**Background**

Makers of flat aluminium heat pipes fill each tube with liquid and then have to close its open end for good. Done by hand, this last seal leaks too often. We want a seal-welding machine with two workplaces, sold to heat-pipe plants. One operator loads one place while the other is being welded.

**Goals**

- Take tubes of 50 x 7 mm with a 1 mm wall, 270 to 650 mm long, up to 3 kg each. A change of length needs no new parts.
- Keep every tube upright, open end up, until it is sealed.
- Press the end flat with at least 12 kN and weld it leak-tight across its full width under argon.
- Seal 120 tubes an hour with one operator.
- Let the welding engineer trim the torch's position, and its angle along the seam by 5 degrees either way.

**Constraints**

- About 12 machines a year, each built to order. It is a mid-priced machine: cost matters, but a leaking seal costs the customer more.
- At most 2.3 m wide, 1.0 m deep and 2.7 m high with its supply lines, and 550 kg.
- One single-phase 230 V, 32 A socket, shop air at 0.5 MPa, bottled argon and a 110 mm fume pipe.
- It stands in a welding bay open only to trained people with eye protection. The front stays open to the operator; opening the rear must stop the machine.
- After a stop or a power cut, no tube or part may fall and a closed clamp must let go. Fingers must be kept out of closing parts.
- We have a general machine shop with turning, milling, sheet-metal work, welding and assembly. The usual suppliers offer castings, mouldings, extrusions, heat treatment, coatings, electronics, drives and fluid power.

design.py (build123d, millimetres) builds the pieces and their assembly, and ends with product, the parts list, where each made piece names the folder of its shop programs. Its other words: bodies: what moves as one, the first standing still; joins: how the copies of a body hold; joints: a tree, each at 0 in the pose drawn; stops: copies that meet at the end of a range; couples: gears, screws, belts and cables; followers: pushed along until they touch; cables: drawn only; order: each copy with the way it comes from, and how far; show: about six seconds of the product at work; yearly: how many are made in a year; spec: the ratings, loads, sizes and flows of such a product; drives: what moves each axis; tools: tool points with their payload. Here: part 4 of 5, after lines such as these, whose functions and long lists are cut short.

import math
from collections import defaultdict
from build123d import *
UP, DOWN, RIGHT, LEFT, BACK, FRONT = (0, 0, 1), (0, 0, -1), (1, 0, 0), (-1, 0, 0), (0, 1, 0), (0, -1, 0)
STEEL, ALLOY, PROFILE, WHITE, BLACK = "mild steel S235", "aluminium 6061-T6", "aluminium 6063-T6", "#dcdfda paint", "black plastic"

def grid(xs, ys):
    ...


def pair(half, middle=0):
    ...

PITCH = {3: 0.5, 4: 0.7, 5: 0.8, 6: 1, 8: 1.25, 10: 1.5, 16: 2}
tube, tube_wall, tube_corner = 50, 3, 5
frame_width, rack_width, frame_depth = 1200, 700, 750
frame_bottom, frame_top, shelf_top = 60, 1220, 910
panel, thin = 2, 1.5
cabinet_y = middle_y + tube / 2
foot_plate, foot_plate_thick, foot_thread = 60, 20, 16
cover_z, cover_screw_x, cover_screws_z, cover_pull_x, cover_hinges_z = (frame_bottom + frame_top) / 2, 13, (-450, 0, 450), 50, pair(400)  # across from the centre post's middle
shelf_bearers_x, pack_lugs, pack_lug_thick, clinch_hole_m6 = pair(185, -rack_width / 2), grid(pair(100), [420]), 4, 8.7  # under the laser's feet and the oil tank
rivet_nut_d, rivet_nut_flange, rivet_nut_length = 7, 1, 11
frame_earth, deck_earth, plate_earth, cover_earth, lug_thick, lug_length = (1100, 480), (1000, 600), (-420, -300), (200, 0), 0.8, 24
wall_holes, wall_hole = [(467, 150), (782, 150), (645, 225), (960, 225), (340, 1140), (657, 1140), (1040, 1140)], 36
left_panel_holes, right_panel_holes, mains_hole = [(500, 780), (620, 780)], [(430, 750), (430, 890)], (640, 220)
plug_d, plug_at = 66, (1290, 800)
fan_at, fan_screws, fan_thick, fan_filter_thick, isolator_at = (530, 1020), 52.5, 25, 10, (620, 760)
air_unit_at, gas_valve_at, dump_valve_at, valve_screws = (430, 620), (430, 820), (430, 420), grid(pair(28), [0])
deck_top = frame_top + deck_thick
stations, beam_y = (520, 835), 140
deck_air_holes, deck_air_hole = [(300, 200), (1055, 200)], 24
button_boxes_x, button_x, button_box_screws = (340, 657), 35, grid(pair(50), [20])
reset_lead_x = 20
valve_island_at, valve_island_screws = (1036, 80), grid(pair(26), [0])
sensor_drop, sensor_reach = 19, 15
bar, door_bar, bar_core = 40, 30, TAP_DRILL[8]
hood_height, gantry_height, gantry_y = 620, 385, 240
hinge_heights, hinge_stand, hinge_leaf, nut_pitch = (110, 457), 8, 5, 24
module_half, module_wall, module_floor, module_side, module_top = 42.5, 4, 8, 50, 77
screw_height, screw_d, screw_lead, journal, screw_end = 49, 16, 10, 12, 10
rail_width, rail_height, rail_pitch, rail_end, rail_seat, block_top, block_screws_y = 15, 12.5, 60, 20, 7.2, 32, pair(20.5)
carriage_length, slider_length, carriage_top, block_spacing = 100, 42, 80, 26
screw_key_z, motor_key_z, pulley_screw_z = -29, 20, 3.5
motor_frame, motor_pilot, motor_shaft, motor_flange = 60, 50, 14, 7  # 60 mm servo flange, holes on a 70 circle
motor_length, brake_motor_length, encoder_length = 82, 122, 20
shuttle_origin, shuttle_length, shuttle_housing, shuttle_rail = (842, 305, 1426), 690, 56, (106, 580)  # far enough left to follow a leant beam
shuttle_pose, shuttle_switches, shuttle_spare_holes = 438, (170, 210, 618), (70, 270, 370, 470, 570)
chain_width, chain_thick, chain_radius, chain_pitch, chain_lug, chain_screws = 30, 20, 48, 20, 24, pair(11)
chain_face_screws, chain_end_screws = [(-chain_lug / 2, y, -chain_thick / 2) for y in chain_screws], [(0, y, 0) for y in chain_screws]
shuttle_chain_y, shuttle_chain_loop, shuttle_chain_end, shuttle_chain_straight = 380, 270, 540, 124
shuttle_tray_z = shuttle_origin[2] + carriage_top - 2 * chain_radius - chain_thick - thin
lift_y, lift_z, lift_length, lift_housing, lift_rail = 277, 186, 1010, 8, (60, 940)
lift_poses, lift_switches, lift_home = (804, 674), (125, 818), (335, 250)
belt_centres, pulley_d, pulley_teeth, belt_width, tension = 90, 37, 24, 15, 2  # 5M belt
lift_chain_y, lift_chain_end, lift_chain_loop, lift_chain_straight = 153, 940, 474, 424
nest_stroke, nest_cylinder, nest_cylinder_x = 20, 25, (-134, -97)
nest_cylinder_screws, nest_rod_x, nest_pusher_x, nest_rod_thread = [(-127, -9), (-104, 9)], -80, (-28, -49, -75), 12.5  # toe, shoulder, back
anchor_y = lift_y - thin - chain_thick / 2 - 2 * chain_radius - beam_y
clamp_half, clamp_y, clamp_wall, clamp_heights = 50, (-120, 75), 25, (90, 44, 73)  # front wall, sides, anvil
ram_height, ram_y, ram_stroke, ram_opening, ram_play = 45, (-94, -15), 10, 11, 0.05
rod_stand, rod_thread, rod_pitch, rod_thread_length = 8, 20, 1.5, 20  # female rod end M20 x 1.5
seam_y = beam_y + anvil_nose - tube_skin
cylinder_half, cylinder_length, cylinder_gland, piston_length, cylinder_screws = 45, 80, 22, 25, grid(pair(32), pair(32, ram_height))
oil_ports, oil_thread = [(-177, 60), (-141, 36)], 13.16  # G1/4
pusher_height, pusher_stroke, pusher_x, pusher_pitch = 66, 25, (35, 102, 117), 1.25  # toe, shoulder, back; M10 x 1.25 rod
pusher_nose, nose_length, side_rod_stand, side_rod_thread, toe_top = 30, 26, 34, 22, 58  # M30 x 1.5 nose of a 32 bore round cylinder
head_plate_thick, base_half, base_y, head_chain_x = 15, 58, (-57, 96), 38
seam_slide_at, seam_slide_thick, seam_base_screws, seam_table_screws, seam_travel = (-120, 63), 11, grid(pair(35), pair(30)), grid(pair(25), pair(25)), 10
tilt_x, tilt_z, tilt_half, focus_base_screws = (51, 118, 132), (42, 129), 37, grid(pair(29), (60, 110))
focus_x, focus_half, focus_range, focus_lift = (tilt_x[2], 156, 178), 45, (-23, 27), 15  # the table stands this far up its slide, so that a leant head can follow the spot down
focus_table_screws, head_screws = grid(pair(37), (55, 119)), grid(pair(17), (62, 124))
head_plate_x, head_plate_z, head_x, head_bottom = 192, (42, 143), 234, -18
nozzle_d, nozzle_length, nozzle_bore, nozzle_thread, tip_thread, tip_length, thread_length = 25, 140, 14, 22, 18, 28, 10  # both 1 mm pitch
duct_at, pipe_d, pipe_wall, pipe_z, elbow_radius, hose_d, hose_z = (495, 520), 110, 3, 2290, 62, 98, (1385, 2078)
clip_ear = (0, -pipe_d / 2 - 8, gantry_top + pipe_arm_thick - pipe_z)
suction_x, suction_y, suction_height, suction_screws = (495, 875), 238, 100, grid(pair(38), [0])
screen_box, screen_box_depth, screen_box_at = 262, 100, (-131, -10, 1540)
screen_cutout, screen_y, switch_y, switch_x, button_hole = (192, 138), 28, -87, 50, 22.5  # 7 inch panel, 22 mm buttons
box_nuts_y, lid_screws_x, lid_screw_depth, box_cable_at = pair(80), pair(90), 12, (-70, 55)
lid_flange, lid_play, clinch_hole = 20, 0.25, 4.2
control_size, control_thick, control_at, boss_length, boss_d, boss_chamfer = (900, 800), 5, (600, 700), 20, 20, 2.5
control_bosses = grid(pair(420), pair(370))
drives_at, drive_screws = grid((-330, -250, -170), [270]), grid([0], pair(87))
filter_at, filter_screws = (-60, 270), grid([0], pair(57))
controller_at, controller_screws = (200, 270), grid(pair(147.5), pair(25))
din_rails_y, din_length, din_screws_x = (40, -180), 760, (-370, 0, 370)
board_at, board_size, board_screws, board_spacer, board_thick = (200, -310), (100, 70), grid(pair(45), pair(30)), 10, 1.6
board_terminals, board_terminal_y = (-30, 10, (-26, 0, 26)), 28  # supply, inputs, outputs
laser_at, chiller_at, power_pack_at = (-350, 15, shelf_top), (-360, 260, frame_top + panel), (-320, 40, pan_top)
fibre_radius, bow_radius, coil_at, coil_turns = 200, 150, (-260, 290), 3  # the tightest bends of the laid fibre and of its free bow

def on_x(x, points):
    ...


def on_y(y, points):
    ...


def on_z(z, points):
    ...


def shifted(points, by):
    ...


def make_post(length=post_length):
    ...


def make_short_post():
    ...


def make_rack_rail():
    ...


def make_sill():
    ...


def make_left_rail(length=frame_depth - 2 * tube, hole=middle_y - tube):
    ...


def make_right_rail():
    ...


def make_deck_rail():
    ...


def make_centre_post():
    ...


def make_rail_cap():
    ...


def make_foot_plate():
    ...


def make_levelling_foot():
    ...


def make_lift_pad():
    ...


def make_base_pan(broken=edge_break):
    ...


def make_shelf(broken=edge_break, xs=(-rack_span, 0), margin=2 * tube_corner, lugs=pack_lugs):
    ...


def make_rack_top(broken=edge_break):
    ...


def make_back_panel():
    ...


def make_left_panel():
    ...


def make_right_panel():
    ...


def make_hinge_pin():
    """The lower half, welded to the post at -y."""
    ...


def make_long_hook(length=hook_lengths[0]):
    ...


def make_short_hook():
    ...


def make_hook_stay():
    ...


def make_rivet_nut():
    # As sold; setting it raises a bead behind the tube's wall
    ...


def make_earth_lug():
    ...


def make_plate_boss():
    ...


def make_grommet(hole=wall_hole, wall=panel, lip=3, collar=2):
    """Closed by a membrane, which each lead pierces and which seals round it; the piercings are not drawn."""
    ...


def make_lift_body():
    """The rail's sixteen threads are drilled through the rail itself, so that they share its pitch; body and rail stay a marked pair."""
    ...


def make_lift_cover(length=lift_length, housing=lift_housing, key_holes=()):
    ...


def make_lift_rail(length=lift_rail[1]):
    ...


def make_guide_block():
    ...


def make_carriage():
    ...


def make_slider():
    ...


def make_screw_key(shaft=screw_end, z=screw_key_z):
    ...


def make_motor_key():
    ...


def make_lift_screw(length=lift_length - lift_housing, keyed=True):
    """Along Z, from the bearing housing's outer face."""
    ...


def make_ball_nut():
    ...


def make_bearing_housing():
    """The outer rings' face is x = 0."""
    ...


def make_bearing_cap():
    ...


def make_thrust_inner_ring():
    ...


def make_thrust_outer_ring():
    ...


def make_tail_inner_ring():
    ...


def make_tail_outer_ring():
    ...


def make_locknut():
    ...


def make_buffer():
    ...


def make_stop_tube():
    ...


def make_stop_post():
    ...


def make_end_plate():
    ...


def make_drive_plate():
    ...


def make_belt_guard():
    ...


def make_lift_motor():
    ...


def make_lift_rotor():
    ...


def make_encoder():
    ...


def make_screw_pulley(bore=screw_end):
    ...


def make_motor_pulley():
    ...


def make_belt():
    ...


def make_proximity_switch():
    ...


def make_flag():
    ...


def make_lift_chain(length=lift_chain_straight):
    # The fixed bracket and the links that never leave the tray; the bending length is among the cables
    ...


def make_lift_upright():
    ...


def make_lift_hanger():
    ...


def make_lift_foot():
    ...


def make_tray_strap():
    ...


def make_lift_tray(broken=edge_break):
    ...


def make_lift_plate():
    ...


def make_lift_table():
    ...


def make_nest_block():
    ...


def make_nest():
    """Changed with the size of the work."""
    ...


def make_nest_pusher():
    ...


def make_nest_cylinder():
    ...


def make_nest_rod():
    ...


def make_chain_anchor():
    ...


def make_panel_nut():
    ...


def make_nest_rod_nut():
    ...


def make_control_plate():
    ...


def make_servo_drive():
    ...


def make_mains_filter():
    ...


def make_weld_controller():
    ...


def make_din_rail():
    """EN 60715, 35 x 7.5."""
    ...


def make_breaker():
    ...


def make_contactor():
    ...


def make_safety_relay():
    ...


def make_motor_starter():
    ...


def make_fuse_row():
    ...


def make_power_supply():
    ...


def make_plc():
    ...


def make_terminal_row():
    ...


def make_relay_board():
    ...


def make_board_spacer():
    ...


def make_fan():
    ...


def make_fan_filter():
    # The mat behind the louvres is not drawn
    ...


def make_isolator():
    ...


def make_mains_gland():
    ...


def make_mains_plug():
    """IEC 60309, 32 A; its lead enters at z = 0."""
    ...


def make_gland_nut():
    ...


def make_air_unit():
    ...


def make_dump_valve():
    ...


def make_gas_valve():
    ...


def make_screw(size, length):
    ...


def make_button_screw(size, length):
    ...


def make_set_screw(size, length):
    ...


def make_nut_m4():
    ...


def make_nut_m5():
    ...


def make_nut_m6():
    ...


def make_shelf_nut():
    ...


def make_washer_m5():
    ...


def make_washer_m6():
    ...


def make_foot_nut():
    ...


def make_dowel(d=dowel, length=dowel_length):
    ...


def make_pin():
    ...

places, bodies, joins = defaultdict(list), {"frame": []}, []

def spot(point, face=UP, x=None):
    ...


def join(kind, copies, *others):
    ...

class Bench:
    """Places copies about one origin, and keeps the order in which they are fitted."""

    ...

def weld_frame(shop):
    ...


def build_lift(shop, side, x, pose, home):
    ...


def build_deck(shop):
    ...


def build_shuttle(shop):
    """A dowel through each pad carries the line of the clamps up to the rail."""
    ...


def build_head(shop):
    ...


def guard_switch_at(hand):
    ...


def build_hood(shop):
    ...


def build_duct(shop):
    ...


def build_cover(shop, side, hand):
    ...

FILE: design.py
def build_cabinet(shop):
    shop.put("Grommet", [spot((x, cabinet_y - tube_corner, z), FRONT) for x, z in wall_holes], BACK, 100)
    shop.put("Grommet", [spot((2 * tube_corner - panel, y, z), RIGHT) for y, z in left_panel_holes], LEFT, 100)
    wall = shop.at(spot((side_wall_x, 0, 0), RIGHT, BACK))
    wall.put("Grommet", [spot((*at, 0), DOWN) for at in right_panel_holes], UP, 30)
    wall.put("Fan", [(*fan_at, 0)], UP)
    for piece, at, z, size, grip, bolts in (("Fan filter", fan_at, fan_thick, "M4x45", fan_thick + fan_filter_thick, grid(pair(fan_screws), pair(fan_screws))),
                                            *[(piece, at, 0, "M4x12", 3, valve_screws) for piece, at in (("Air unit", air_unit_at), ("Gas valve", gas_valve_at), ("Dump valve", dump_valve_at))]):
        wall.put(piece, [(*at, z)], UP)
        wall.screw(size, on_z(grip, shifted(bolts, at)), UP)
        wall.put("Nut M4", [spot(point, DOWN, RIGHT) for point in on_z(-panel, shifted(bolts, at))], DOWN, 80)
    for piece, nut, at in (("Isolator", "Panel nut", isolator_at), ("Mains gland", "Gland nut", mains_hole)):
        wall.put(piece, [spot((*at, 0), DOWN, RIGHT)], UP)
        wall.put(nut, [spot((*at, -panel), DOWN, RIGHT)], DOWN, 80)
    shop.put("Mains plug", [spot((*plug_at, plug_d / 2), BACK)], UP)

    board = shop.aside(control_origin)
    board.put("Control plate", [(0, 0, -control_thick)])
    board.earth((*plate_earth, 0), UP, BACK, control_thick)
    for piece, spots, screws in (("Servo drive", drives_at, drive_screws), ("Mains filter", [filter_at], filter_screws), ("Weld controller", [controller_at], controller_screws)):
        board.put(piece, on_z(0, spots), UP)
        board.screw("M4x8", on_z(3, [point for at in spots for point in shifted(screws, at)]), UP, "Button screw")
    rails = board.put("DIN rail", on_z(0, grid([0], din_rails_y)), UP)
    board.screw("M4x6", on_z(1, grid(din_screws_x, din_rails_y)), UP, "Button screw")
    for piece, x, row in din_gear.values():  # each slides on from the end of the rail, and is held by its sprung clip
        join("clamp", board.put(piece, [(x, din_rails_y[row], 0)], RIGHT, din_length), rails[row])
    board.put("Board spacer", on_z(0, shifted(board_screws, board_at)), UP, 20)
    board.put("Relay board", [(*board_at, board_spacer)], UP)
    board.screw("M3x6", on_z(board_spacer + board_thick, shifted(board_screws, board_at)), UP, "Button screw")
    shop.fit("control plate", board, [(0, 10, 0), (0, 0, 950)], 0)  # from above, before the deck
    shop.at(control_origin).screw_on_washer("M6x20", on_z(0, control_bosses), UP)
    shop.earth((frame_earth[0], cabinet_y - tube_corner + boss_length, frame_earth[1]), BACK, UP)


def build_screen_box(shop):
    box = shop.at(spot(screen_box_at, BACK, LEFT))
    box.put("Screen box", way=RIGHT)
    box.screw("M5x10", [(panel - screen_box / 2, y + dy, bar / 2 - screen_box_at[1]) for y in box_nuts_y for dy in pair(nut_pitch / 2)], RIGHT, "Button screw")
    screen = box.step([box.copy("Touchscreen", (0, screen_y, 0)), box.copy("Display", (0, screen_y + 4, -5))], DOWN, 60)
    join("glue", screen[1:], screen[0])  # bonded by the screen's maker
    for side in (1, -1):
        join("clamp", box.put("Screen clip", [spot((side * screen_cutout[0] / 2, screen_y, panel), UP, (side, 0, 0))], [(10 * side, 0, 0), (0, 0, 120)]), screen[0])
    for piece, x in (("Stop button", -switch_x), ("Selector", switch_x)):
        box.put(piece, [(x, switch_y, 0)], DOWN, 60)
        box.put("Panel nut", [(x, switch_y, panel)], UP, 60)
    box.put("Grommet", [spot((box_cable_at[0], -screen_box / 2, box_cable_at[1]), BACK)], FRONT, 20)
    lid = box.aside(spot((0, 0, screen_box_depth), DOWN, RIGHT))
    sheet = lid.put("Screen box lid")
    for y, face in zip(pair(screen_box / 2 - panel - lid_play - thin), (BACK, FRONT)):
        join("press", lid.put("Clinch nut", [spot(point, face) for point in on_y(y, grid(lid_screws_x, [lid_screw_depth]))], face, 10), *sheet)
    box.fit("screen box lid", lid, UP, 30)
    for y, face in zip(pair(screen_box / 2), (FRONT, BACK)):
        box.screw("M3x6", on_y(y, grid(lid_screws_x, [screen_box_depth - lid_screw_depth])), face, "Button screw")


def fill_rack(shop):
    pack = shop.at(Pos(*power_pack_at))
    pack.step([pack.copy("Oil tank"), pack.copy("Pump set", (0, 0, 313)), pack.copy("Valve stack", (0, 0, 313))], FRONT, 650)
    pack.screw("M6x12", on_z(pack_lug_thick, pack_lugs), UP)
    units = ((laser_at, "Shelf-2", FRONT, [("Laser source", (0, 0, 0)), ("Laser handle", (-200, 0, 85)), ("Laser handle", (200, 0, 85)), ("Laser stop", spot((137, 0, 87), FRONT)),
                                            *[("Laser switch", spot((x, 0, 89), FRONT)) for x in (22, 81)], ("Laser key", spot((81, -9, 89), FRONT, RIGHT))]),
             (chiller_at, "Rack top-1", UP, [("Chiller", (0, 0, 0)), ("Chiller grille", (-142, 10, 38)), ("Chiller switch", (-130, 0, 335)), ("Chiller display", (-77, 0, 279)), *[("Chiller handle", (x, 0, 198)) for x in (-212, 203)]]))
    for at, shelf, way, parts in units:
        bench = shop.at(Pos(*at))
        join("rests", bench.step([bench.copy(*part) for part in parts], way, 650)[:1], shelf)


side_wall_x = frame_width - 2 * tube_corner + panel
head_origin = Pos(shuttle_origin[0] - shuttle_pose, shuttle_origin[1], shuttle_origin[2] + carriage_top)
control_origin = spot((control_at[0], cabinet_y - tube_corner + boss_length + control_thick, control_at[1]), BACK, LEFT)
din_gear = {"laser": ("Breaker", -330, 0), "chiller": ("Breaker", -290, 0), "drives": ("Breaker", -250, 0), "K1": ("Contactor", -190, 0), "safety": ("Safety relay", -125, 0),
            "supply": ("Power supply", -60, 0), "K2": ("Contactor", 10, 0), "starter": ("Motor starter", 65, 0), "PLC": ("PLC", 200, 0),
            "earth": ("Terminal row", -200, 1), "fuses": ("Fuse row", 0, 1), "signals": ("Terminal row", 200, 1)}

shop = Bench()
weld_frame(shop)
build_cabinet(shop)
for lift in zip(("left", "right"), stations, lift_poses, lift_home):
    build_lift(shop, *lift)
build_deck(shop)
build_shuttle(shop)
build_head(shop)
build_hood(shop)
build_duct(shop)
build_screen_box(shop)
build_cover(shop, "left", 1)
build_cover(shop, "right", -1)
fill_rack(shop)


# ---------------------------------------------------------------- cables and hoses

def cable(d, finish, *way, radius=None, stiff=False):
    """A run through corner points, with its corners rounded; a body's name or a radius holds for the points after it. A stiff run bends no tighter, whatever the room."""
    body, bend, corners = "frame", radius or 4 * d, []
    for item in way:
        if isinstance(item, str):
            body = item
        elif isinstance(item, int):
            bend = item
        else:
            corners.append((body, Vector(item), bend))
    legs = [b - a for (_, a, _), (_, b, _) in zip(corners, corners[1:])]
    turns = [0, *(math.tan(math.radians(a.get_angle(b)) / 2) for a, b in zip(legs, legs[1:])), 0]
    room = [leg.length / max(a + b, 0.01) for leg, a, b in zip(legs, turns, turns[1:])]
    reaches = [0, *(turns[k] * (bend if stiff else min(bend, room[k - 1], room[k])) for k, (_, _, bend) in enumerate(corners[1:-1], 1)), 0]
    assert all(a + b < leg.length + 0.01 for leg, a, b in zip(legs, reaches, reaches[1:])), "no room for the bend radius"
    through = [(corners[0][0], corners[0][1], legs[0])]
    for k, (body, corner, bend) in enumerate(corners[1:-1], 1):
        before, after = legs[k - 1].normalized(), legs[k].normalized()
        crest = [(body, corner + (after - before).normalized() * bend * (math.hypot(1, turns[k]) - 1), before + after)] if stiff and turns[k] > 0.4 else []
        through += [(body, corner - before * reaches[k], before), *crest, (body, corner + after * reaches[k], after)]
    through.append((corners[-1][0], corners[-1][1], legs[-1]))
    kept = [point for point, after in zip(through, through[1:]) if (point[1] - after[1]).length > (12 if stiff else 2)] + through[-1:]
    return {"d": d, "finish": finish, "through": [[body, [round(v, 1) for v in point], [round(v, 3) for v in way.normalized()]] for body, point, way in kept]}


def onto(terminal, lane):
    """The last two points of a run that comes through the cabinet at y = lane."""
    return (terminal[0], lane, terminal[2]), terminal


def wire(d, finish, start, end, lane):
    return cable(d, finish, *onto(start, lane)[::-1], *onto(end, lane))


def gear_terminal(name, depth, height, dx=0):
    _, x, row = din_gear[name]
    return tuple(Bench(control_origin).point((x + dx, din_rails_y[row] + height, depth - 18)))


def unit_socket(at, dx, dy, depth):
    return tuple(Bench(control_origin).point((at[0] + dx, at[1] + dy, depth)))


def lift_runs(k):
    x, name, drive = stations[k], ("left lift", "right lift")[k], drives_at[2 - k]
    chain_x, rear, front, table = x - lift_chain_y, chain_rear, beam_y + anchor_y, lift_z + lift_poses[k] + carriage_length / 2
    low = lift_z + lift_chain_loop - chain_radius - (lift_poses[0] - lift_poses[k]) / 2
    socket, axis = x + belt_centres + motor_frame / 2 + 5, lift_y - screw_height
    runs = [cable(d, SHEATH, (socket, axis + dy, lift_z + brake_motor_length), (socket, axis + dy, z), (socket, lane, z), *onto(unit_socket(drive, 0, port, 160), lane))
            for d, dy, z, lane, port in ((8, -8, 218, 600, -45), (6, 8, 232, 620, 8))]
    for n, at in enumerate((*lift_switches, lift_home[k])):
        switch = (x - module_half - 5 - 3 * (n - 1), lift_y - 16, lift_z + at)
        runs.append(cable(3, SHEATH, switch, (switch[0], 298 + 4 * n, switch[2]), (switch[0], 298 + 4 * n, 150), (switch[0], 500, 150), *onto(gear_terminal("signals", 50, -21, 10 * n + 30 * k + 5), 500)))
    for dx in pair(chain_width / 4):  # the bending length of the chain, as its two side bands
        runs.append(cable(15, BLACK, (chain_x + dx, rear, lift_z + lift_chain_end - lift_chain_straight), (chain_x + dx, rear, low), (chain_x + dx, front, low), name, (chain_x + dx, front, table - chain_lug), radius=chain_radius))
        runs[-1]["through"] = [point for point in runs[-1]["through"] if point[0] == "frame"] + runs[-1]["through"][-1:]
    for n, dx in enumerate(pair(2.2)):
        lane, z, port = 297 + 5 * n, 1204 - 5 * k, x + nest_cylinder_x[0] + (24, 6)[n]
        valve = valve_island_at[0] - 16 + 5 * n + 10 * k
        runs.append(cable(4, AIR, (valve, 113, z), (valve, lane, z), (chain_x + dx, lane, z), (chain_x + dx, rear, z - 30), (chain_x + dx, rear, low), (chain_x + dx, front, low), (chain_x + dx, front, low + 60),
                          name, (chain_x + dx, front, table + 66 - 6 * n), (port, beam_y, table + 66 - 6 * n), (port, beam_y, table + nest_cylinder + 6), radius=chain_radius))
    bundle = x - 125  # reed switch leads in spiral wrap
    runs.append(cable(14, BLACK, (bundle, rear, 1150), (bundle, rear, 160)))
    runs.append(cable(6, AIR, (bundle, rear, 160), (bundle, rear, 122), (x - 58, rear + 30, 122), (x - 58, 335, 143), (x - 58, 480, 143), *onto(gear_terminal("signals", 50, -21, -50 - 10 * k + 5), 480)))
    return runs


def station_runs(k):
    x, outboard, hole, box = stations[k], (-1, 1)[k], deck_air_holes[k], button_boxes_x[k]
    runs = [cable(6, SHEATH, (box - button_x + 11, -8, 1165), (box, -8, 1172), (box, 250, 1172), (box, 300, 1134), (box, 560, 1134), *onto(gear_terminal("PLC", 70, 42, 27 - 22 * k), 560)),
            cable(4, SHEATH, (box + button_x - 11, -16, 1165), (box - button_x + 11, -16, 1165)),  # stop: its cores go on to the PLC in the start button's cable
            cable(4, SHEATH, (box + button_x, 2, 1165), (box + button_x, 8, 1165), (box + reset_lead_x, 24, 1172), (box + reset_lead_x, 200, 1172), (box + 8, 250, 1172),
                  (box + 8, 300, 1142), (box + 8, 568, 1142), *onto(gear_terminal("safety", 120, 38, 11 + 8 * k), 568)),  # reset
            cable(4, SHEATH, (x - 100, beam_y, frame_top - sensor_drop), (box - 8, beam_y, frame_top - sensor_drop), (box - 8, 250, 1182), (box - 8, 300, 1146), (box - 8, 575, 1146), *onto(gear_terminal("PLC", 70, 42, 38 - 22 * k), 575))]
    for n, reach in enumerate((169, 271)):
        port, valve, dx = (x + outboard * reach, beam_y, deck_top + pusher_height + 45), valve_island_at[0] + 4 + 7 * n, outboard * (8 * n - 4)
        lower = [(hole[0] + dx, 300, 1190 - 7 * n), (valve, 300, 1190 - 7 * n), (valve, 113, 1190)] if k == 0 else [(hole[0] + dx, 113, 1190 + 7 * n)]
        runs.append(cable(6, AIR, port, (port[0], beam_y, 1375), (hole[0] + dx, hole[1], 1375), (hole[0] + dx, hole[1], 1190 + 7 * n * outboard), *lower))
    down = hole[1] + 6 * outboard
    for n, start in enumerate(([(x + outboard * cylinder_half, 12, deck_top + 15), (hole[0] - outboard * 25, 12, deck_top + 15)], [(hole[0] - outboard * 25, beam_y + 17, deck_top + pusher_height)])):  # reed switches
        z, lane, dx = start[-1][2], 1176 - 4 * n, 3 * n - 1.5
        runs.append(cable(3, SHEATH, *start, (start[-1][0], down, z), (hole[0] + dx, down, z), (hole[0] + dx, down, lane), (hole[0] + dx, 300, lane), (x - 125 + dx, 300, lane), (x - 125 + dx, chain_rear, lane), (x - 125 + dx, chain_rear, 1150)))
    for n, (y, z) in enumerate(oil_ports):  # hose EN 854 3TE, bore 8: 13 MPa, bends to a radius of 55
        y, z, lane, drop, port = beam_y + y, deck_top + z, (90, 665)[k], -58 + 26 * n, power_pack_at[0] + 125 + 30 * (n + 2 * k)
        across = (435, 405)[k]
        runs.append(cable(16, "black rubber", (x - cylinder_half - 70, y, z), (lane, y, z), (lane, across, z), (drop, across, z), (drop, across, 720), (port, 480, 640), (port, 480, 520), (port, 364, 520), radius=55))
    return runs


def door_switch_run(hand):
    """Along the rear bar, down the left post and through the rack to the safety relay."""
    x, y, z = guard_switch_at(hand)
    y, low, lane = y - 10 + 2.5 * hand, z - bar / 2 - 10, left_panel_holes[0][0] + 4 * hand
    return cable(4, SHEATH, (x, y, low + 10), (x, y - 6, z + 20), (x - 80, y, z), (bar + 4, y, z), (bar + 4, y, deck_top + 10), (bar + 4, 572 + 2.5 * hand, deck_top + 10), (-8, 572 + 2.5 * hand, deck_top + 10),
                 (-8, 572 + 2.5 * hand, 830), (-30, lane, 789), (120, lane, 789), (160, lane + 105, 789), *onto(gear_terminal("safety", 120, 38, -7.5 + 3.75 * hand), lane + 105))


def head_run(d, finish, dy, dz, start, end):
    """A line that reaches the head through the shuttle's chain."""
    y, low, high = shuttle_chain_y + dy, shuttle_tray_z + thin + chain_thick / 2 + dz, shuttle_tray_z + thin + chain_thick / 2 + 2 * chain_radius - dz
    turn = shuttle_chain_loop - chain_radius + dz
    return cable(d, finish, *start, (620 + 3 * dy, y, low + 15), (570, y, low), (turn, y, low), "shuttle", (turn, y, high), (520, y, high), (600, y - 20, 1530 + dy), "focus slide", *end, radius=chain_radius)


def fibre():
    """Its slack lies in the coil and in the bow between the last tie and the head, which hangs free in front of the fume pipe."""
    (x, y), half, z = coil_at, fibre_radius + 2, 1068
    laps = [(x + dx * half, y + dy * half, z + 2.5 * k) for k, (dx, dy) in enumerate([(1, -1), (1, 1), (-1, 1), (-1, -1)] * coil_turns)]
    beside, behind, top = -12, gantry_y + bar / 2 + 8, laps[-1][2] + 4
    return cable(9, "yellow plastic", (-180, 581, 1030), (-180, 795, 1030), (-585, 795, 1062), (-585, 540, z), (-400, y - half, z), *laps, (beside, y - half, top), (beside, 520, top + 2),
                 (beside, 520, 1450), (beside, behind, 1990), (beside, behind, 2290), bow_radius, (440, behind, 2226), (640, 595, 2370), (770, 310, 2285),
                 "focus slide", (805, 155, 2250), (638, seam_y, 2055), (638, seam_y, 1982), radius=fibre_radius, stiff=True)


# Rails, all:
# 230 V 25 A: plug, gland, isolator, filter, three C16 breakers. One feeds the laser (8 A), one the chiller (6 A) and the 24 V supply, one the contactors.
# 230 V switched, 12 A: two contactors in series feed three servo drives (8.4 A peak each, 1.5 mm2 to the motors) and the power pack's starter, whose overload trips at 4.5 A.
# 24 V 10 A, through the fuse row: safety relay with all that it switches 4 A; PLC and screen 2 A; weld controller 2 A; sensors and reed switches 1 A; fan 0.5 A.
# 24 V switched by the safety relay: dump valve, common of the PLC's outputs to the air and oil valves and the starter, and the relay board for both brakes (0.3 A each) and the gas valve.
# Each encoder has its own cable to its drive, and each axis' two limit switches go to that drive's overtravel inputs.
# The PLC pulses the drives and reads three home switches, two part sensors, the reed switches, the start buttons, the selector and the safety relay's state.
# Each station's red button is stop and reset: its break contact goes to the PLC, which halts all axes, ends the beam and opens that station's clamp; its make contact goes to the safety relay.
# The stop button or any door of the hood or cabinet opens both channels of the safety relay. That drops both contactors, STO, the laser's interlock and the switched 24 V: the brakes close,
# the dump valve vents all four air cylinders, and the oil valves spring back to "open". Only a reset button, pressed and let go with both contactors' mirror contacts shut,
# closes it again, and nothing moves before the next start.
# Earth: the lead's core goes to the earth blocks, and from there to the frame, deck, control plate and both covers; each mains unit has an earth core in its cable.
SHEATH, AIR, MAINS, SIGNAL, EARTH = "black rubber", "#1f55b0 plastic", "dark grey plastic", "#3a62b8 plastic", "#8fb030 plastic"
isolator_back, board_terminal = (side_wall_x - 60, *isolator_at), lambda x, side: unit_socket(board_at, x, side * board_terminal_y, 22)
mains_lead = [(*plug_at, plug_d / 2), (plug_at[0], mains_hole[0], plug_d / 2), (plug_at[0], *mains_hole), (1070, *mains_hole)]
chain_low, chain_rear = shuttle_tray_z + thin + chain_thick / 2, lift_y - thin - chain_thick / 2
lug_ends = [tuple((place * Pos(lug_length, 0, 3)).position) for place in places["Earth lug"]]  # control plate, frame, deck, two covers
deck_lug = lug_ends.pop(2)
cables = [
    cable(13, SHEATH, *mains_lead, (1070, isolator_at[0], isolator_at[1]), isolator_back),
    cable(10, MAINS, (1150, isolator_at[0], 770), (1150, isolator_at[0], 850), (660, isolator_at[0], 850), *onto(unit_socket(filter_at, 0, -35, 45), isolator_at[0])),
    cable(6, EARTH, *mains_lead, (1070, mains_hole[0], 480), *onto(gear_terminal("earth", 50, 21, -115), mains_hole[0]), radius=52),  # a core of the lead, as far as the cabinet
    cable(4, EARTH, deck_lug, (1070, deck_earth[1], deck_lug[2]), *onto(gear_terminal("earth", 50, 21, -105), deck_earth[1])),
    *[cable(4, EARTH, end, (end[0], end[1], end[2] + 40), (end[0], lane, end[2] + 40), *onto(gear_terminal("earth", 50, -21, -115 + 10 * k), lane)) for k, (end, lane) in enumerate(zip(lug_ends, (450, 460, 440, 470)))],
    *[wire(8, MAINS, unit_socket(filter_at, 14 * k - 14, 35, 45), gear_terminal(name, 78, 32), 570 + 10 * k) for k, name in enumerate(("laser", "chiller", "drives"))],
    wire(6, MAINS, gear_terminal("drives", 78, -32), gear_terminal("K1", 95, 30), 500),
    wire(6, MAINS, gear_terminal("chiller", 78, -32), gear_terminal("supply", 120, -47), 520),
    wire(6, MAINS, gear_terminal("K1", 95, -30, -6), gear_terminal("K2", 95, 30, -6), 590),
    wire(6, MAINS, gear_terminal("K2", 95, -30, 6), gear_terminal("starter", 105, 47, -6), 580),
    *[wire(6, MAINS, gear_terminal("K2", 95, -30, 11 * k - 17), unit_socket(at, 0, -62, 160), 640) for k, at in enumerate(drives_at)],
    *[wire(6, SIGNAL, gear_terminal("PLC", 70, 42, -70 + 11 * k), unit_socket(at, 0, 48, 160), 660 + 8 * k) for k, at in enumerate(drives_at)],
    *[wire(3, SIGNAL, gear_terminal("safety", 120, 38, 7.5 * k - 19), unit_socket(at, 0, 57, 160), 560) for k, at in enumerate(drives_at)],
    *[wire(4, SIGNAL, gear_terminal("safety", 120, -38, dx), gear_terminal(name, 95, side, 17), lane) for name, dx, side, lane in (("K1", -11, -30, 510), ("K2", 11, 30, 535))],  # coil and mirror contact
    wire(4, SIGNAL, gear_terminal("safety", 120, 38, 19), gear_terminal("PLC", 70, 42, -49), 525),  # tells the PLC of a trip
    wire(4, SIGNAL, gear_terminal("safety", 120, -38, 19), gear_terminal("PLC", 70, -42, -82), 550),  # the common of the valve and starter outputs
    wire(4, SIGNAL, gear_terminal("PLC", 70, -42, -71), gear_terminal("starter", 105, -47, 17), 505),
    wire(5, SIGNAL, gear_terminal("supply", 120, 47, 8), gear_terminal("fuses", 60, 27, -25), 570),
    wire(4, SIGNAL, gear_terminal("fuses", 60, -27, -25), gear_terminal("safety", 120, 38, 11), 515),
    wire(5, SIGNAL, gear_terminal("fuses", 60, -27, -15), gear_terminal("PLC", 70, 42, -82), 510),
    wire(5, SIGNAL, gear_terminal("fuses", 60, -27, -5), unit_socket(controller_at, -100, -70, 82), 530),
    wire(4, SIGNAL, gear_terminal("fuses", 60, -27, 5), gear_terminal("signals", 50, 21, -115), 460),
    wire(4, SIGNAL, gear_terminal("safety", 120, 38, 4), unit_socket(controller_at, -80, -70, 82), 545),  # the laser's interlock
    *[wire(4, SIGNAL, gear_terminal("signals", 50, 21, 15 + 30 * k), unit_socket(drives_at[2 - k], 0, 38, 160), 585 + 6 * k) for k in (0, 1)],  # the lifts' overtravel inputs
    cable(4, SIGNAL, *onto(gear_terminal("safety", 120, -38, -19), 610)[::-1], (1100, 610, 702), (1100, 438, 742), (1225, 438, 742), (1270, 460, 700), (1270, 460, 500), (1217, dump_valve_at[0], 500), (1217, dump_valve_at[0], dump_valve_at[1] + 55)),
    *[door_switch_run(hand) for hand in (1, -1)],
    *[wire(4, SHEATH, (frame_width / 2 - 58 * hand, 681, cover_z), gear_terminal("safety", 120, 38, -7.5 + 3.75 * hand), 656) for hand in (1, -1)],  # the cabinet doors' switches, in series with the hood's
    wire(6, SIGNAL, gear_terminal("PLC", 70, 42, 70), unit_socket(controller_at, 0, -70, 82), 500),
    wire(10, SIGNAL, gear_terminal("PLC", 70, -42), gear_terminal("signals", 50, 21), 475),
    wire(4, SIGNAL, gear_terminal("safety", 120, -38, 4), board_terminal(board_terminals[0], 1), 540),
    wire(5, SIGNAL, gear_terminal("PLC", 70, -42, 60), board_terminal(board_terminals[1], 1), 490),
    *[wire(4, SIGNAL, board_terminal(board_terminals[2][k], -1), unit_socket(drives_at[2 - k], 0, -28, 160), 672) for k in (0, 1)],
    cable(4, SIGNAL, *onto(board_terminal(board_terminals[2][2], -1), 560)[::-1], (1100, 560, 364), (1100, 436, 886), (1235, 436, 886), (1235, 436, 834)),
    *[cable(2, finish, (side_wall_x, y, fan_at[1]), (1120, y, fan_at[1]), (1120, y, end[2]), *onto(end, y))
      for finish, y, end in zip(("red plastic", BLACK), pair(2, fan_at[0]), (gear_terminal("fuses", 60, -27, 15), gear_terminal("supply", 120, 47, -8)))],
    *[cable(d, SHEATH, (954, 305 + dy, 1435), (954, 305 + dy, 1390 - dy), (960 + dy, 440, 1390 - dy), (960 + dy, 440, 1140), (960 + dy, lane, 1140), *onto(unit_socket(drives_at[0], 0, port, 160), lane))
      for d, dy, lane, port in ((8, -8, 600, -45), (6, 8, 620, 8))],
    *[cable(3, SHEATH, (x, 257, 1442), (x, 257, 1400), (max(x, 300) + 15, 257, 1374), (max(x, 300) + 15, 430, 1374), (630 + 4 * n, 472, 1374), (630 + 4 * n, 472, 1130), (630 + 4 * n, 552, 1130), *onto(end, 552))
      for n, (x, end) in enumerate(zip([shuttle_origin[0] - at for at in shuttle_switches], (unit_socket(drives_at[0], -4, 38, 160), gear_terminal("PLC", 70, 42, -27), unit_socket(drives_at[0], 4, 38, 160))))],
    *lift_runs(0), *lift_runs(1), *station_runs(0), *station_runs(1),
    cable(7, SHEATH, (1051, 130, 1213), (1051, 260, 1213), (1046, 300, 1140), (1046, 650, 1140), (1046, 650, 690), *onto(gear_terminal("PLC", 70, -42, -60), 650)),
    *[cable(d, SHEATH, start, (start[0], 65, start[2]), (-61 + dx, 45, start[2] - 25), (-61 + dx, 45, 1330), (-61 + dx, 500 + dx, 1330), (-61 + dx, 500 + dx, 780), (120, 500 + dx, 780), *onto(end, 500 + dx))
      for d, dx, start, end in ((7, -8, (-131, 24, 1568), gear_terminal("PLC", 70, 42, 82)), (5, 8, (-81, 38, 1460), gear_terminal("safety", 120, -38, -4)), (4, 0, (-181, 38, 1460), gear_terminal("PLC", 70, 42, 60)))],
    *[cable(d, SHEATH, *start, (-50, 620 + dy, 780 + dz), (120, 620 + dy, 780 + dz), *onto(end, 620 + dy)) for d, dy, dz, start, end in (
        (10, 7, 5, [(-290, 581, 970), (-290, 660, 970), (-60, 660, 970), (-50, 560, 950), (-50, 560, 830)], gear_terminal("laser", 78, -32)),
        (7, -7, 7, [(-240, 581, 970), (-240, 630, 970), (-70, 630, 970), (-65, 540, 950), (-65, 540, 830)], unit_socket(controller_at, 60, 70, 82)),
        (9, 6, -6, [(-190, 744, 1282), (-190, 790, 1282), (-190, 790, 774), (-190, 626, 774)], gear_terminal("chiller", 78, -32, 9)),
        (4, 0, 11, [(-215, 730, 1340), (-215, 796, 1340), (-215, 796, 791), (-215, 620, 791)], unit_socket(controller_at, 90, 70, 82)),  # the chiller's flow alarm
        (8, -6, -3, [(-415, 390, 525), (-415, 614, 525), (-110, 614, 525), (-110, 614, 777)], gear_terminal("starter", 105, -47, -6)),
        (5, -2, -11, [(-150, 305, 640), (-150, 305, 769), (-150, 618, 769)], gear_terminal("signals", 50, 21, 105)))],
    cable(5, SHEATH, (-150, 205, 640), (-150, 205, 660), (-150, 285, 660), (-150, 285, 640)),  # front oil valve: its cores go on in the rear one's cable
    *[cable(12, "clear", (x, 744, 1282), (x, 800, 1282), (x + 10, 800, 970), (x + 10, 581, 970)) for x in (-510, -460)],
    *[head_run(6, "clear", dy, 3.2, [(x, 744, 1282), (x, 780, 1282), (-100, 780, 1282), (-100, 560 + dy, 1282), (380, 560 + dy, 1282), (420, 610 + dy, 1282), (600 + 3 * dy, 610 + dy, 1282), (600 + 3 * dy, 450, 1415)],
               [(715, 200, 1530 + dy), (715, seam_y, z), (676, seam_y, z)]) for x, dy, z in ((-300, -3.2, 1630), (-250, 3.2, 1532))],
    head_run(6, AIR, 3.2, -3.2, [(1210, 424, 842), (1210, 424, 872), (1186, 424, 896), (1100, 424, 896), (1100, 490, 1120), (646, 490, 1120), (646, 486, 1415)], [(705, 230, 1533), (705, seam_y, 1506), (670, seam_y, 1506)]),
    head_run(6, SHEATH, -3.2, -3.2, [*onto(unit_socket(controller_at, -60, 70, 82), 520)[::-1], (648, 520, 1080), (648, 476, 1180), (648, 476, 1415)], [(680, 185, 1535), (780, 160, 1770), (730, seam_y, 1850), (661, seam_y, 1835)]),
    *[cable(15, BLACK, (shuttle_chain_end - shuttle_chain_straight, y, chain_low), (shuttle_chain_loop - chain_radius, y, chain_low), "shuttle", (shuttle_chain_loop - chain_radius, y, chain_low + 2 * chain_radius),
            (shuttle_origin[0] - shuttle_pose + head_chain_x - chain_lug / 2, y, chain_low + 2 * chain_radius), radius=chain_radius) for y in pair(chain_width / 4, shuttle_chain_y)],
    # Air, argon and the fume pipe end where the shop's own lines take over
    cable(8, "#f04a1c plastic", (1330, 520, 1090), (1330, 520, 774), (1210, 480, 774), (1210, gas_valve_at[0], 774), (1210, gas_valve_at[0], gas_valve_at[1] - 22)),
    cable(10, "#f04a1c plastic", (1262, 740, 2350), (1262, 740, 620), (1217, 560, 620), (1217, 450, 620)),
    cable(8, AIR, (1217, 410, air_unit_at[1]), (1217, 372, air_unit_at[1]), (1217, 372, dump_valve_at[1]), (1217, 410, dump_valve_at[1])),
    cable(8, AIR, (1217, 450, dump_valve_at[1]), (1217, 500, dump_valve_at[1]), (1280, 500, 520), (1280, 430, 750), (1100, 430, 750), (1100, 430, 1134), (1034, 430, 1134), (1034, 300, 1134), (1021, 250, 1213), (1021, 130, 1213)),
    cable(44, "#24408f plastic", (suction_x[0], suction_y + 22, deck_top + suction_height), (duct_at[0], duct_at[1] - 75, deck_top + suction_height)),
    cable(44, "#24408f plastic", (suction_x[1], suction_y + 22, 1335), (suction_x[1], 350, 1335), (1100, 440, 1290), (1100, 685, 1270), (800, 685, 1290), (680, duct_at[1], 1335), (duct_at[0] + 75, duct_at[1], 1335), radius=135),
    fibre(),
    *[cable(4, "clear", "focus slide", (626, y, 1905), (610, y, 1960), (580, y, 1900), (596, y, 1780), (596, y, 1700), (612, y, 1690)) for y in pair(2.5, seam_y)],  # water to the fibre's plug and back
]


# ---------------------------------------------------------------- parts list

def made(names, material, finish, **words):
    return {name: {"folder": name.lower().replace(" ", "_"), "material": material, "finish": finish, **words} for name in names.split(", ")}


def threads(points, face, d, depth, pitch=None, male=False):
    return [{"male": male, "d": d, "pitch": pitch or PITCH[d], "from": list(point), "to": list(Vector(point) - Vector(face) * depth)} for point in points]


def bought(name, *parts):
    """parts: (piece, finish, grams, threads)."""
    return {piece: {"bought": name, "finish": finish, "grams": grams, **({"threads": more[0]} if more else {})} for piece, finish, grams, *more in parts}


STANDARDS = {"Screw": "ISO4762", "Button screw": "ISO7380", "Countersunk screw": "ISO10642", "Set screw": "ISO4026"}
SERVO = "AC servo motor 400 W 230 V 1.27 Nm 3000 rpm, 17 bit encoder"
neck = threads([(0, 0, 14)], UP, 22, 14, 1.5, True)
locknut_thread = threads([(0, 0, 0)], UP, journal, 14, 1, True)

pieces = {
    **made("Post, Short post, Rack rail, Sill, Left rail, Right rail, Centre post, Deck rail, Rail cap, Foot plate, Lift pad, Base pan, Shelf, Rack top, Back panel, Left panel, Right panel, "
           "Long hook, Short hook, Hook stay, Plate boss, Pipe arm", STEEL, WHITE),
    **made("Cabinet cover, Screen box, Screen box lid, Belt cover, Belt guard", "steel DC01", WHITE),
    **made("Bearing cap, Flag", STEEL, "nickel"),
    **made("Lift tray, Shuttle tray, Tray strap, Shim, Clamp guard", "stainless steel 304", "stainless steel"),
    **made("Hood post, Hood bar, Hood side bar, Gantry post, Door stile, Door rail, Shuttle body, Lift body, Shuttle cover, Lift cover", PROFILE, "aluminium"),
    **made("Left pane, Right pane, Door pane", "acrylic", "#5b92dc plastic"),
    **made("Deck, Carriage, Slider, Bearing housing, End plate, Motor plate, Drive plate, Lift upright, Lift hanger, Lift foot, Lift plate, Lift table, Nest block, Chain anchor, Steady block, "
           "Steady bar, Finger, Pusher bracket, Riser, Riser pad, Head base, Head arm, Gusset, Cheek post, Cheek, Tilt block, Head plate, Nest pusher, Stop post, Control plate, Stop tube, Shuttle pad, Magnet stand", ALLOY, "aluminium"),
    **made("Nest, Tube guide", "acetal (POM)", "white plastic"),
    **made("Clamp body, Ram, Datum, Side pusher", "steel C45", "nickel"),
    **made("Jaw, Gib, Wear plate", "phosphor bronze", "bronze"),
    **made("Nozzle tube", ALLOY, "aluminium", threads=threads([(0, 0, thread_length + 2)], UP, nozzle_thread, thread_length, 1, True) + threads([(0, 0, -nozzle_length)], DOWN, tip_thread, thread_length + 3, 1)),
    **made("Nozzle tip", "copper", "copper", threads=threads([(0, 0, thread_length + 2)], UP, tip_thread, thread_length, 1, True)),
    **made("Fume pipe", "PVC", "#d9d9d2 plastic"),
    **made("Relay board", "FR4", "green"),
    **{name: {"bought": STANDARDS[name.rpartition(" ")[0]] + " " + name.rpartition(" ")[2]} for name in places if name.rpartition(" M")[0] in STANDARDS},
    "Nut M4": {"bought": "ISO10511 M4"}, "Nut M5": {"bought": "ISO7040 M5"}, "Nut M6": {"bought": "ISO4032 M6"}, "Foot nut": {"bought": "ISO4035 M16"}, "Clinch nut": {"bought": "CLINCH M3"},
    "Shelf nut": {"bought": "CLINCH M6"},
    **bought("thick washer DIN 7349 M5", ("Datum washer", "zinc steel", 2.4)),
    "Washer M5": {"bought": "ISO7089 M5"}, "Washer M6": {"bought": "ISO7089 M6"}, "Dowel": {"bought": "ISO2338 6x20"},
    "Long dowel": {"bought": "ISO2338 6x32"}, "Pin": {"bought": "ISO2338 4x16"},
    **bought("blind rivet nut M5, flat head", ("Rivet nut", "zinc steel", 2, threads([(0, 0, rivet_nut_flange)], UP, 5, rivet_nut_flange + rivet_nut_length))),
    **bought("ring terminal M6 for 6 mm2", ("Earth lug", "zinc", 2)),
    "Cable tie": {"bought": "cable tie 4.8 x 250", "finish": BLACK, "material": "nylon PA66", "grams": 2},
    "Tail inner ring": {"bought": "BEARING 6000"}, "Tail outer ring": {"bought": "BEARING 6000"},
    **bought("angular contact ball bearing 7001, sealed", ("Thrust inner ring", "steel", 7), ("Thrust outer ring", "steel", 14)),
    **bought("locknut M12 x 1", ("Locknut", "blackened steel", 10, threads([(0, 0, 10)], UP, journal, 10, 1))),
    **bought("ball screw SFU1610 C7 with nut and grease nipple, ends machined", ("Lift screw", "steel", 1500, locknut_thread), ("Shuttle screw", "steel", 980, locknut_thread), ("Ball nut", "steel", 230)),
    **bought("linear guide EGR15 with EGW15 blocks and elbow nipples", ("Lift rail", "steel", 1155), ("Shuttle rail", "steel", 715), ("Guide block", "steel", 120, threads(on_z(block_top - module_floor, grid([0], block_screws_y)), UP, 5, 9))),
    **bought(SERVO, ("Shuttle motor", "aluminium", 900), ("Shuttle rotor", "steel", 300), ("Shuttle encoder", BLACK, 100)),
    **bought(SERVO + ", 24 V brake", ("Lift motor", "aluminium", 1350), ("Lift rotor", "steel", 300), ("Lift encoder", BLACK, 100)),
    **bought("disc coupling 32 x 40 with clamp hubs, 14 to 10", ("Coupling", "aluminium", 65)),
    **bought("timing pulley 24-5M-15, bore 10 with keyway", ("Screw pulley", "aluminium", 55, threads([(13, 0, pulley_screw_z)], RIGHT, 4, 8))),
    **bought("timing pulley 24-5M-15, bore 14 with keyway", ("Motor pulley", "aluminium", 50, threads([(13, 0, pulley_screw_z)], RIGHT, 4, 6))),
    **bought("parallel key DIN 6885 A 3 x 3 x 18", ("Screw key", "steel", 1.2)),
    **bought("parallel key DIN 6885 A 5 x 5 x 16", ("Motor key", "steel", 3)),
    "Belt": {"bought": "timing belt 300-5M-15", "finish": "black rubber", "material": "rubber CR", "grams": 18},
    "Buffer": {"bought": "urethane ring buffer 28 x 18 x 25", "finish": "#d9a441 plastic", "grams": 11},
    **bought("inductive proximity switch 24 V PNP, 4 mm", ("Proximity switch", "white plastic", 15)),
    **bought("capacitive sensor M18 24 V PNP, 8 mm", ("Part sensor", "chrome", 60, threads([(0, 0, sensor_reach)], UP, 18, sensor_reach, 1, True))),
    **bought("cable chain 15 x 23 R48, fixed end", ("Lift chain", BLACK, 300, threads(chain_face_screws, DOWN, 4, 12)), ("Shuttle chain", BLACK, 190, threads(chain_face_screws, DOWN, 4, 12))),
    **bought("cable chain 15 x 23 R48, moving bracket", ("Lift chain end", "zinc steel", 25, threads(chain_end_screws, RIGHT, 4, 12)), ("Shuttle chain end", "zinc steel", 25, threads(chain_face_screws, DOWN, 4, 12))),
    **bought("compact hydraulic cylinder 50 x 10, 14 MPa, female rod M20 x 1.5, with reed switches",
             ("Hydraulic cylinder", "steel", 3800, threads(on_x(-cylinder_half, shifted(oil_ports, (-clamp_y[0], 0))), LEFT, oil_thread, 13, 1.337)),
             ("Hydraulic rod", "chrome", 520, threads([(0, rod_stand, ram_height)], BACK, rod_thread, rod_thread_length + 4, rod_pitch))),
    **bought("hardened T-head rod end M20 x 1.5, crowned", ("Rod tee", "blackened steel", 165, threads([(0, 0, 0)], UP, rod_thread, rod_thread_length, rod_pitch, True))),
    **bought("grease nipple DIN 71412 A M6", ("Grease nipple", "zinc steel", 3, threads([(0, 0, 0)], UP, 6, 5.5, male=True))),
    **bought("crimped hose end with G1/4 adapter", ("Hose end", "brass", 120, threads([(0, 0, 0)], UP, oil_thread, 11, 1.337, True))),
    **bought("round air cylinder 32 x 25, nose M30 x 1.5, with flow controls and reed switches", ("Side cylinder", "stainless steel", 340, threads([(0, 0, nose_length)], UP, pusher_nose, nose_length, 1.5, True)),
             ("Side rod", "chrome", 150, threads([(0, 0, side_rod_stand + side_rod_thread)], UP, 10, side_rod_thread, pusher_pitch, True))),
    **bought("thin nut M30 x 1.5", ("Nose nut", "zinc steel", 26, threads([(0, 0, 8)], UP, pusher_nose, 8, 1.5))),
    "Side rod nut": {"bought": "ISO4035 M10x1.25"}, "Nest rod nut": {"bought": "ISO4035 M5"},
    **bought("compact air cylinder 12 x 20", ("Nest cylinder", "aluminium", 50), ("Nest rod", "chrome", 18, threads([(nest_rod_x - nest_cylinder_x[0] + nest_rod_thread, 0, 0)], RIGHT, 5, nest_rod_thread, male=True))),
    **bought("thin nut M22 x 1.5", ("Panel nut", "zinc steel", 18, threads([(0, 0, 7)], UP, 22, 7, 1.5))),
    **bought("dovetail slide 90 x 100, 20 travel, with self-locking lead screw", ("Seam slide", "black paint", 330, threads(on_x(0, seam_base_screws), LEFT, 5, 9)),
             ("Seam table", "black paint", 190, threads(on_x(2 * seam_slide_thick, seam_table_screws), RIGHT, 5, 9))),
    **bought("dovetail slide 90 x 134, 50 travel, with self-locking lead screw and lock", ("Focus slide", "black paint", 850, threads(on_x(0, focus_base_screws), LEFT, 5, 12)),
             ("Focus table", "black paint", 420, threads(on_x(focus_x[2] - focus_x[0], focus_table_screws), RIGHT, 5, 12)), ("Slide knob", "aluminium", 18)),
    **bought("fibre laser welding head 1 kW, collimator 100, focus 250, QBH",
             ("Welding head", "aluminium", 1700, threads(on_x(head_plate_x - head_x, head_screws), LEFT, 6, 14) + threads([(0, 0, head_bottom)], DOWN, nozzle_thread, thread_length + 4, 1)),
             ("Collimator", "black paint", 300), ("Lens", "clear", 9), ("Cover glass", "clear", 2), ("Fibre plug", "stainless steel", 300)),
    **bought("fibre laser source 1070 nm 500 W, 230 V 1800 W, 19 inch", ("Laser source", "#85839a paint", 24800), ("Laser handle", "aluminium", 80), ("Laser stop", "red plastic", 30),
             ("Laser switch", "chrome", 20), ("Laser key", BLACK, 10)),
    **bought("two-loop water chiller 230 V 1400 W, 19 inch", ("Chiller", WHITE, 39200), ("Chiller grille", "#9c9a9c paint", 400), ("Chiller display", BLACK, 250), ("Chiller switch", BLACK, 40), ("Chiller handle", "aluminium", 150)),
    **bought("hydraulic power pack 7 MPa 5 L/min 230 V 750 W, pressure-compensated pump, with two spring-return 24 V valves, each behind a check valve", ("Oil tank", "#24466e paint", 22000), ("Pump set", "dark grey paint", 14000), ("Valve stack", "blackened steel", 9000)),
    **bought("levelling foot M16", ("Levelling foot", "zinc steel", 330, threads([(0, 0, 90)], UP, foot_thread, 64, male=True))),
    **bought("slot nut 8 with two M5", ("Slot nut", "zinc steel", 18, threads(on_z(2, grid(pair(nut_pitch / 2), [0])), UP, 5, 5.5))),
    **bought("torque hinge 48 for slotted bar, with a stop at 100 degrees", ("Hinge leaf", "zinc", 60), ("Hinge flap", "zinc", 45)),
    **bought("pull handle 84", ("Door pull", BLACK, 30)),
    **bought("end cap 40 x 40", ("Bar cap", BLACK, 6)),
    "Slot cover": {"bought": "cover strip for slot 8, 385 long", "finish": BLACK, "material": "PVC", "grams": 10},
    "Pane gasket": {"bought": "slot gasket 8 for 5 mm panes, 593 long", "finish": "grey rubber", "material": "rubber EPDM", "grams": 30},
    "Door gasket": {"bought": "slot gasket 8 for 5 mm panes, 524 long", "finish": "grey rubber", "material": "rubber EPDM", "grams": 22},
    "Grommet": {"bought": "membrane grommet IP54 for a 36 hole", "finish": "black rubber", "material": "rubber EPDM", "grams": 4},
    "Cable bush": {"bought": "membrane grommet IP65 with a raised collar, for a 44 hole in 15 plate", "finish": "black rubber", "material": "rubber EPDM", "grams": 21},
    "Hose bush": {"bought": "membrane grommet for a 24 hole in 15 plate", "finish": "black rubber", "material": "rubber EPDM", "grams": 5},
    "Anchor bush": {"bought": "membrane grommet for an 11 hole in 16 plate", "finish": "black rubber", "material": "rubber EPDM", "grams": 1},
    "Edge trim": {"bought": "self-adhesive edge trim for 5 mm panes, 350 long", "finish": "black rubber", "material": "rubber EPDM", "grams": 10},
    "Fume hose": {"bought": "ribbed PVC suction hose 90", "finish": "#24408f plastic", "material": "TPE", "grams": 600},
    **bought("worm-drive hose clip 80 to 100", ("Hose clip", "stainless steel", 35)),
    **bought("flanged duct branch 90 with two 50 spigots", ("Fume manifold", "grey plastic", 520)),
    **bought("suction mouth 50 on a stand", ("Suction mouth", BLACK, 70)),
    "Pipe reducer": {"bought": "PVC pipe reducer 110 to 90", "finish": "#d9d9d2 plastic", "material": "PVC", "grams": 250},
    "Pipe elbow": {"bought": "PVC pipe elbow 110", "finish": "#d9d9d2 plastic", "material": "PVC", "grams": 380},
    **bought("pipe clip 110 with an M8 ear", ("Pipe clip", "zinc steel", 190, threads([clip_ear], DOWN, 8, 20))),
    **bought("touchscreen 7 inch 24 V 8 W with panel clips", ("Touchscreen", BLACK, 600), ("Display", "#9aa8b8 plastic", 60)),
    **bought("panel clip for the touchscreen", ("Screen clip", "zinc steel", 12)),
    **bought("emergency stop button 22, two channels", ("Stop button", "red plastic", 70, neck)),
    **bought("selector switch 22, 24 V", ("Selector", BLACK, 55, neck)),
    **bought("mains isolator switch 230 V 32 A, two poles", ("Isolator", "red plastic", 160, neck)),
    **bought("two-button station 24 V, start 1 NO, stop and reset 1 NC + 1 NO", ("Button box", "#e4e4de plastic", 260, threads([(x, y + 40, 0) for x, y in button_box_screws], UP, 4, 8)), ("Start button", "#2f9a66 plastic", 45), ("Reset button", "#c23a44 plastic", 45)),
    **bought("valve island 24 V with four spring-return 5/2 valves", ("Valve island", "aluminium", 380)),
    **bought("filter regulator G1/4 with gauge", ("Air unit", "dark grey paint", 280)),

    **bought("argon solenoid valve 24 V 5 W", ("Gas valve", "brass", 200)),
    **bought("fan 120, 24 V 4 W, with guard", ("Fan", BLACK, 190)),
    **bought("louvred filter cover 120 with G3 mat", ("Fan filter", BLACK, 45)),
    **bought("lockable 3/2 dump valve G1/4, 24 V 2 W, vents when off", ("Dump valve", "dark grey paint", 320)),
    **bought("weld-on lift-off hinge 80, pin half", ("Hinge pin", "steel", 55)),
    **bought("weld-on lift-off hinge 80, socket half", ("Hinge socket", "steel", 38)),
    **bought("self-clinching through-hole standoff 5.1 x 16", ("Cover standoff", "zinc steel", 3)),
    "Cover seal": {"bought": "clip-on edge seal for 1.5 mm sheet, 3310 long", "finish": "black rubber", "material": "rubber EPDM", "grams": 150},
    **bought("coded guard switch 24 V, two channels, with door stop and magnetic catch", ("Guard switch", "aluminium", 110)),
    **bought("coded magnet for the guard switch", ("Guard magnet", "grey plastic", 25)),
    **bought("cable gland M25", ("Mains gland", "grey plastic", 22, threads([(0, 0, 12)], UP, 25, 12, 1.5, True))),
    **bought("mains plug 230 V 32 A, three poles, with cord grip", ("Mains plug", "blue plastic", 240)),
    **bought("gland nut M25", ("Gland nut", "grey plastic", 5, threads([(0, 0, 6)], UP, 25, 6, 1.5))),
    **bought("servo drive 230 V 400 W, 2.8 A, 8.4 A peak, with STO", ("Servo drive", "dark grey plastic", 1000)),
    **bought("mains EMC filter 230 V 30 A with screw terminals", ("Mains filter", "zinc steel", 600)),
    **bought("laser weld controller 24 V 20 W", ("Weld controller", "black paint", 1800)),
    **bought("DIN rail 35 x 7.5, 760 long", ("DIN rail", "zinc steel", 250)),
    **bought("circuit breaker C16, two poles, DIN rail clip", ("Breaker", "white plastic", 220)),
    **bought("contactor 25 A, 24 V coil, mirror contact, DIN rail clip", ("Contactor", "dark grey plastic", 380)),
    **bought("safety relay 24 V, two channels, monitored reset, six safe contacts, DIN rail clip", ("Safety relay", "yellow plastic", 380)),
    **bought("motor starter 230 V 750 W with overload 4 to 6.3 A, 24 V coil, DIN rail clip", ("Motor starter", "dark grey plastic", 560)),
    **bought("row of 6 fuse terminals 24 V, 0.5 to 4 A, DIN rail clip", ("Fuse row", "grey plastic", 130)),
    **bought("power supply 24 V 10 A, DIN rail clip", ("Power supply", "aluminium", 1000)),
    **bought("PLC 24 V, 32 inputs, 24 outputs, three pulse axes, DIN rail clip", ("PLC", "#d5d5d0 plastic", 650)),
    **bought("row of 24 terminals with earth blocks, DIN rail clip", ("Terminal row", "grey plastic", 350)),
    **bought("hexagon spacer M3 x 10, male and female", ("Board spacer", "brass", 2, threads([(0, 0, 0)], UP, 3, 5, male=True) + threads([(0, 0, board_spacer)], UP, 3, 7))),
}


def copies(name, piece):
    return [place * piece for place in places[name]]


if __name__ == "__main__":
    assembly = Compound(children=[
        *copies("Post", make_post()),  # Post
        *copies("Rack rail", make_rack_rail()),  # Rack rail
        *copies("Left rail", make_left_rail()),  # Left rail
        *copies("Right rail", make_right_rail()),  # Right rail
        *copies("Short post", make_short_post()),  # Short post
        *copies("Sill", make_sill()),  # Sill
        *copies("Deck rail", make_deck_rail()),  # Deck rail
        *copies("Plate boss", make_plate_boss()),  # Plate boss
        *copies("Rail cap", make_rail_cap()),  # Rail cap
        *copies("Foot plate", make_foot_plate()),  # Foot plate
        *copies("Lift pad", make_lift_pad()),  # Lift pad
        *copies("Left panel", make_left_panel()),  # Left panel
        *copies("Base pan", make_base_pan()),  # Base pan
        *copies("Shelf", make_shelf()),  # Shelf
        *copies("Shelf nut", make_shelf_nut()),  # Shelf nut
        *copies("Rack top", make_rack_top()),  # Rack top
        *copies("Back panel", make_back_panel()),  # Back panel
        *copies("Right panel", make_right_panel()),  # Right panel
        *copies("Hook stay", make_hook_stay()),  # Hook stay
        *copies("Long hook", make_long_hook()),  # Long hook
        *copies("Short hook", make_short_hook()),  # Short hook
        *copies("Centre post", make_centre_post()),  # Centre post
        *copies("Hinge pin", make_hinge_pin()),  # Hinge pin
        *copies("Rivet nut", make_rivet_nut()),  # Rivet nut
        *copies("Foot nut", make_foot_nut()),  # Foot nut
        *copies("Levelling foot", make_levelling_foot()),  # Levelling foot
        *copies("Grommet", make_grommet()),  # Grommet
        *copies("Fan", make_fan()),  # Fan
        *copies("Fan filter", make_fan_filter()),  # Fan filter
        *copies("Screw M4x45", make_screw(4, 45)),  # Screw M4x45
        *copies("Nut M4", make_nut_m4()),  # Nut M4
        *copies("Air unit", make_air_unit()),  # Air unit
        *copies("Screw M4x12", make_screw(4, 12)),  # Screw M4x12
        *copies("Gas valve", make_gas_valve()),  # Gas valve
        *copies("Dump valve", make_dump_valve()),  # Dump valve
        *copies("Isolator", make_isolator()),  # Isolator
        *copies("Panel nut", make_panel_nut()),  # Panel nut
        *copies("Mains gland", make_mains_gland()),  # Mains gland
        *copies("Gland nut", make_gland_nut()),  # Gland nut
        *copies("Mains plug", make_mains_plug()),  # Mains plug
        *copies("Control plate", make_control_plate()),  # Control plate
        *copies("Button screw M6x12", make_button_screw(6, 12)),  # Button screw M6x12
        *copies("Earth lug", make_earth_lug()),  # Earth lug
        *copies("Nut M6", make_nut_m6()),  # Nut M6
        *copies("Servo drive", make_servo_drive()),  # Servo drive
        *copies("Button screw M4x8", make_button_screw(4, 8)),  # Button screw M4x8
        *copies("Mains filter", make_mains_filter()),  # Mains filter
        *copies("Weld controller", make_weld_controller()),  # Weld controller
        *copies("DIN rail", make_din_rail()),  # DIN rail
        *copies("Button screw M4x6", make_button_screw(4, 6)),  # Button screw M4x6
        *copies("Breaker", make_breaker()),  # Breaker
        *copies("Contactor", make_contactor()),  # Contactor
        *copies("Safety relay", make_safety_relay()),  # Safety relay
        *copies("Power supply", make_power_supply()),  # Power supply
        *copies("Motor starter", make_motor_starter()),  # Motor starter
        *copies("PLC", make_plc()),  # PLC
        *copies("Terminal row", make_terminal_row()),  # Terminal row
        *copies("Fuse row", make_fuse_row()),  # Fuse row
        *copies("Board spacer", make_board_spacer()),  # Board spacer
        *copies("Relay board", make_relay_board()),  # Relay board
        *copies("Button screw M3x6", make_button_screw(3, 6)),  # Button screw M3x6
        *copies("Washer M6", make_washer_m6()),  # Washer M6
        *copies("Screw M6x20", make_screw(6, 20)),  # Screw M6x20
        *copies("Lift body", make_lift_body()),  # Lift body
        *copies("Lift rail", make_lift_rail()),  # Lift rail
        *copies("Screw M4x14", make_screw(4, 14)),  # Screw M4x14
        *copies("Guide block", make_guide_block()),  # Guide block
        *copies("Carriage", make_carriage()),  # Carriage
        *copies("Screw M5x20", make_screw(5, 20)),  # Screw M5x20
        *copies("Stop post", make_stop_post()),  # Stop post
        *copies("Screw M4x25", make_screw(4, 25)),  # Screw M4x25
        *copies("Slider", make_slider()),  # Slider
        *copies("Lift screw", make_lift_screw()),  # Lift screw
        *copies("Ball nut", make_ball_nut()),  # Ball nut
        *copies("Buffer", make_buffer()),  # Buffer
        *copies("Bearing housing", make_bearing_housing()),  # Bearing housing
        *copies("Dowel", make_dowel()),  # Dowel
        *copies("Screw M5x60", make_screw(5, 60)),  # Screw M5x60
        *copies("Thrust inner ring", make_thrust_inner_ring()),  # Thrust inner ring
        *copies("Thrust outer ring", make_thrust_outer_ring()),  # Thrust outer ring
        *copies("Bearing cap", make_bearing_cap()),  # Bearing cap
        *copies("Button screw M4x10", make_button_screw(4, 10)),  # Button screw M4x10
        *copies("Locknut", make_locknut()),  # Locknut
        *copies("End plate", make_end_plate()),  # End plate
        *copies("Pin", make_pin()),  # Pin
        *copies("Stop tube", make_stop_tube()),  # Stop tube
        *copies("Tail inner ring", make_tail_inner_ring()),  # Tail inner ring
        *copies("Tail outer ring", make_tail_outer_ring()),  # Tail outer ring
        *copies("Proximity switch", make_proximity_switch()),  # Proximity switch
        *copies("Button screw M3x14", make_button_screw(3, 14)),  # Button screw M3x14
        *copies("Flag", make_flag()),  # Flag
        *copies("Lift cover", make_lift_cover()),  # Lift cover
        *copies("Drive plate", make_drive_plate()),  # Drive plate
        *copies("Lift motor", make_lift_motor()),  # Lift motor
        *copies("Lift rotor", make_lift_rotor()),  # Lift rotor
        *copies("Lift encoder", make_encoder()),  # Lift encoder
        *copies("Screw M5x25", make_screw(5, 25)),  # Screw M5x25
        *copies("Washer M5", make_washer_m5()),  # Washer M5
        *copies("Nut M5", make_nut_m5()),  # Nut M5
        *copies("Screw key", make_screw_key()),  # Screw key
        *copies("Screw pulley", make_screw_pulley()),  # Screw pulley
        *copies("Set screw M4x6", make_set_screw(4, 6)),  # Set screw M4x6
        *copies("Motor key", make_motor_key()),  # Motor key
        *copies("Motor pulley", make_motor_pulley()),  # Motor pulley
        *copies("Set screw M4x5", make_set_screw(4, 5)),  # Set screw M4x5
        *copies("Belt", make_belt()),  # Belt
        *copies("Belt guard", make_belt_guard()),  # Belt guard
        *copies("Lift upright", make_lift_upright()),  # Lift upright
        *copies("Lift hanger", make_lift_hanger()),  # Lift hanger
        *copies("Screw M5x16", make_screw(5, 16)),  # Screw M5x16
        *copies("Lift foot", make_lift_foot()),  # Lift foot
        *copies("Tray strap", make_tray_strap()),  # Tray strap
        *copies("Button screw M5x12", make_button_screw(5, 12)),  # Button screw M5x12
        *copies("Lift tray", make_lift_tray()),  # Lift tray
        *copies("Lift chain", make_lift_chain()),  # Lift chain
        *copies("Lift plate", make_lift_plate()),  # Lift plate
        *copies("Lift table", make_lift_table()),  # Lift table
        *copies("Nest block", make_nest_block()),  # Nest block
        *copies("Nest", make_nest()),  # Nest
        *copies("Screw M5x30", make_screw(5, 30)),  # Screw M5x30
        *copies("Nest cylinder", make_nest_cylinder()),  # Nest cylinder
        *copies("Nest rod", make_nest_rod()),  # Nest rod
        *copies("Nest rod nut", make_nest_rod_nut()),  # Nest rod nut
        *copies("Nest pusher", make_nest_pusher()),  # Nest pusher
        *copies("Screw M3x35", make_screw(3, 35)),  # Screw M3x35
        *copies("Chain anchor", make_chain_anchor()),  # Chain anchor
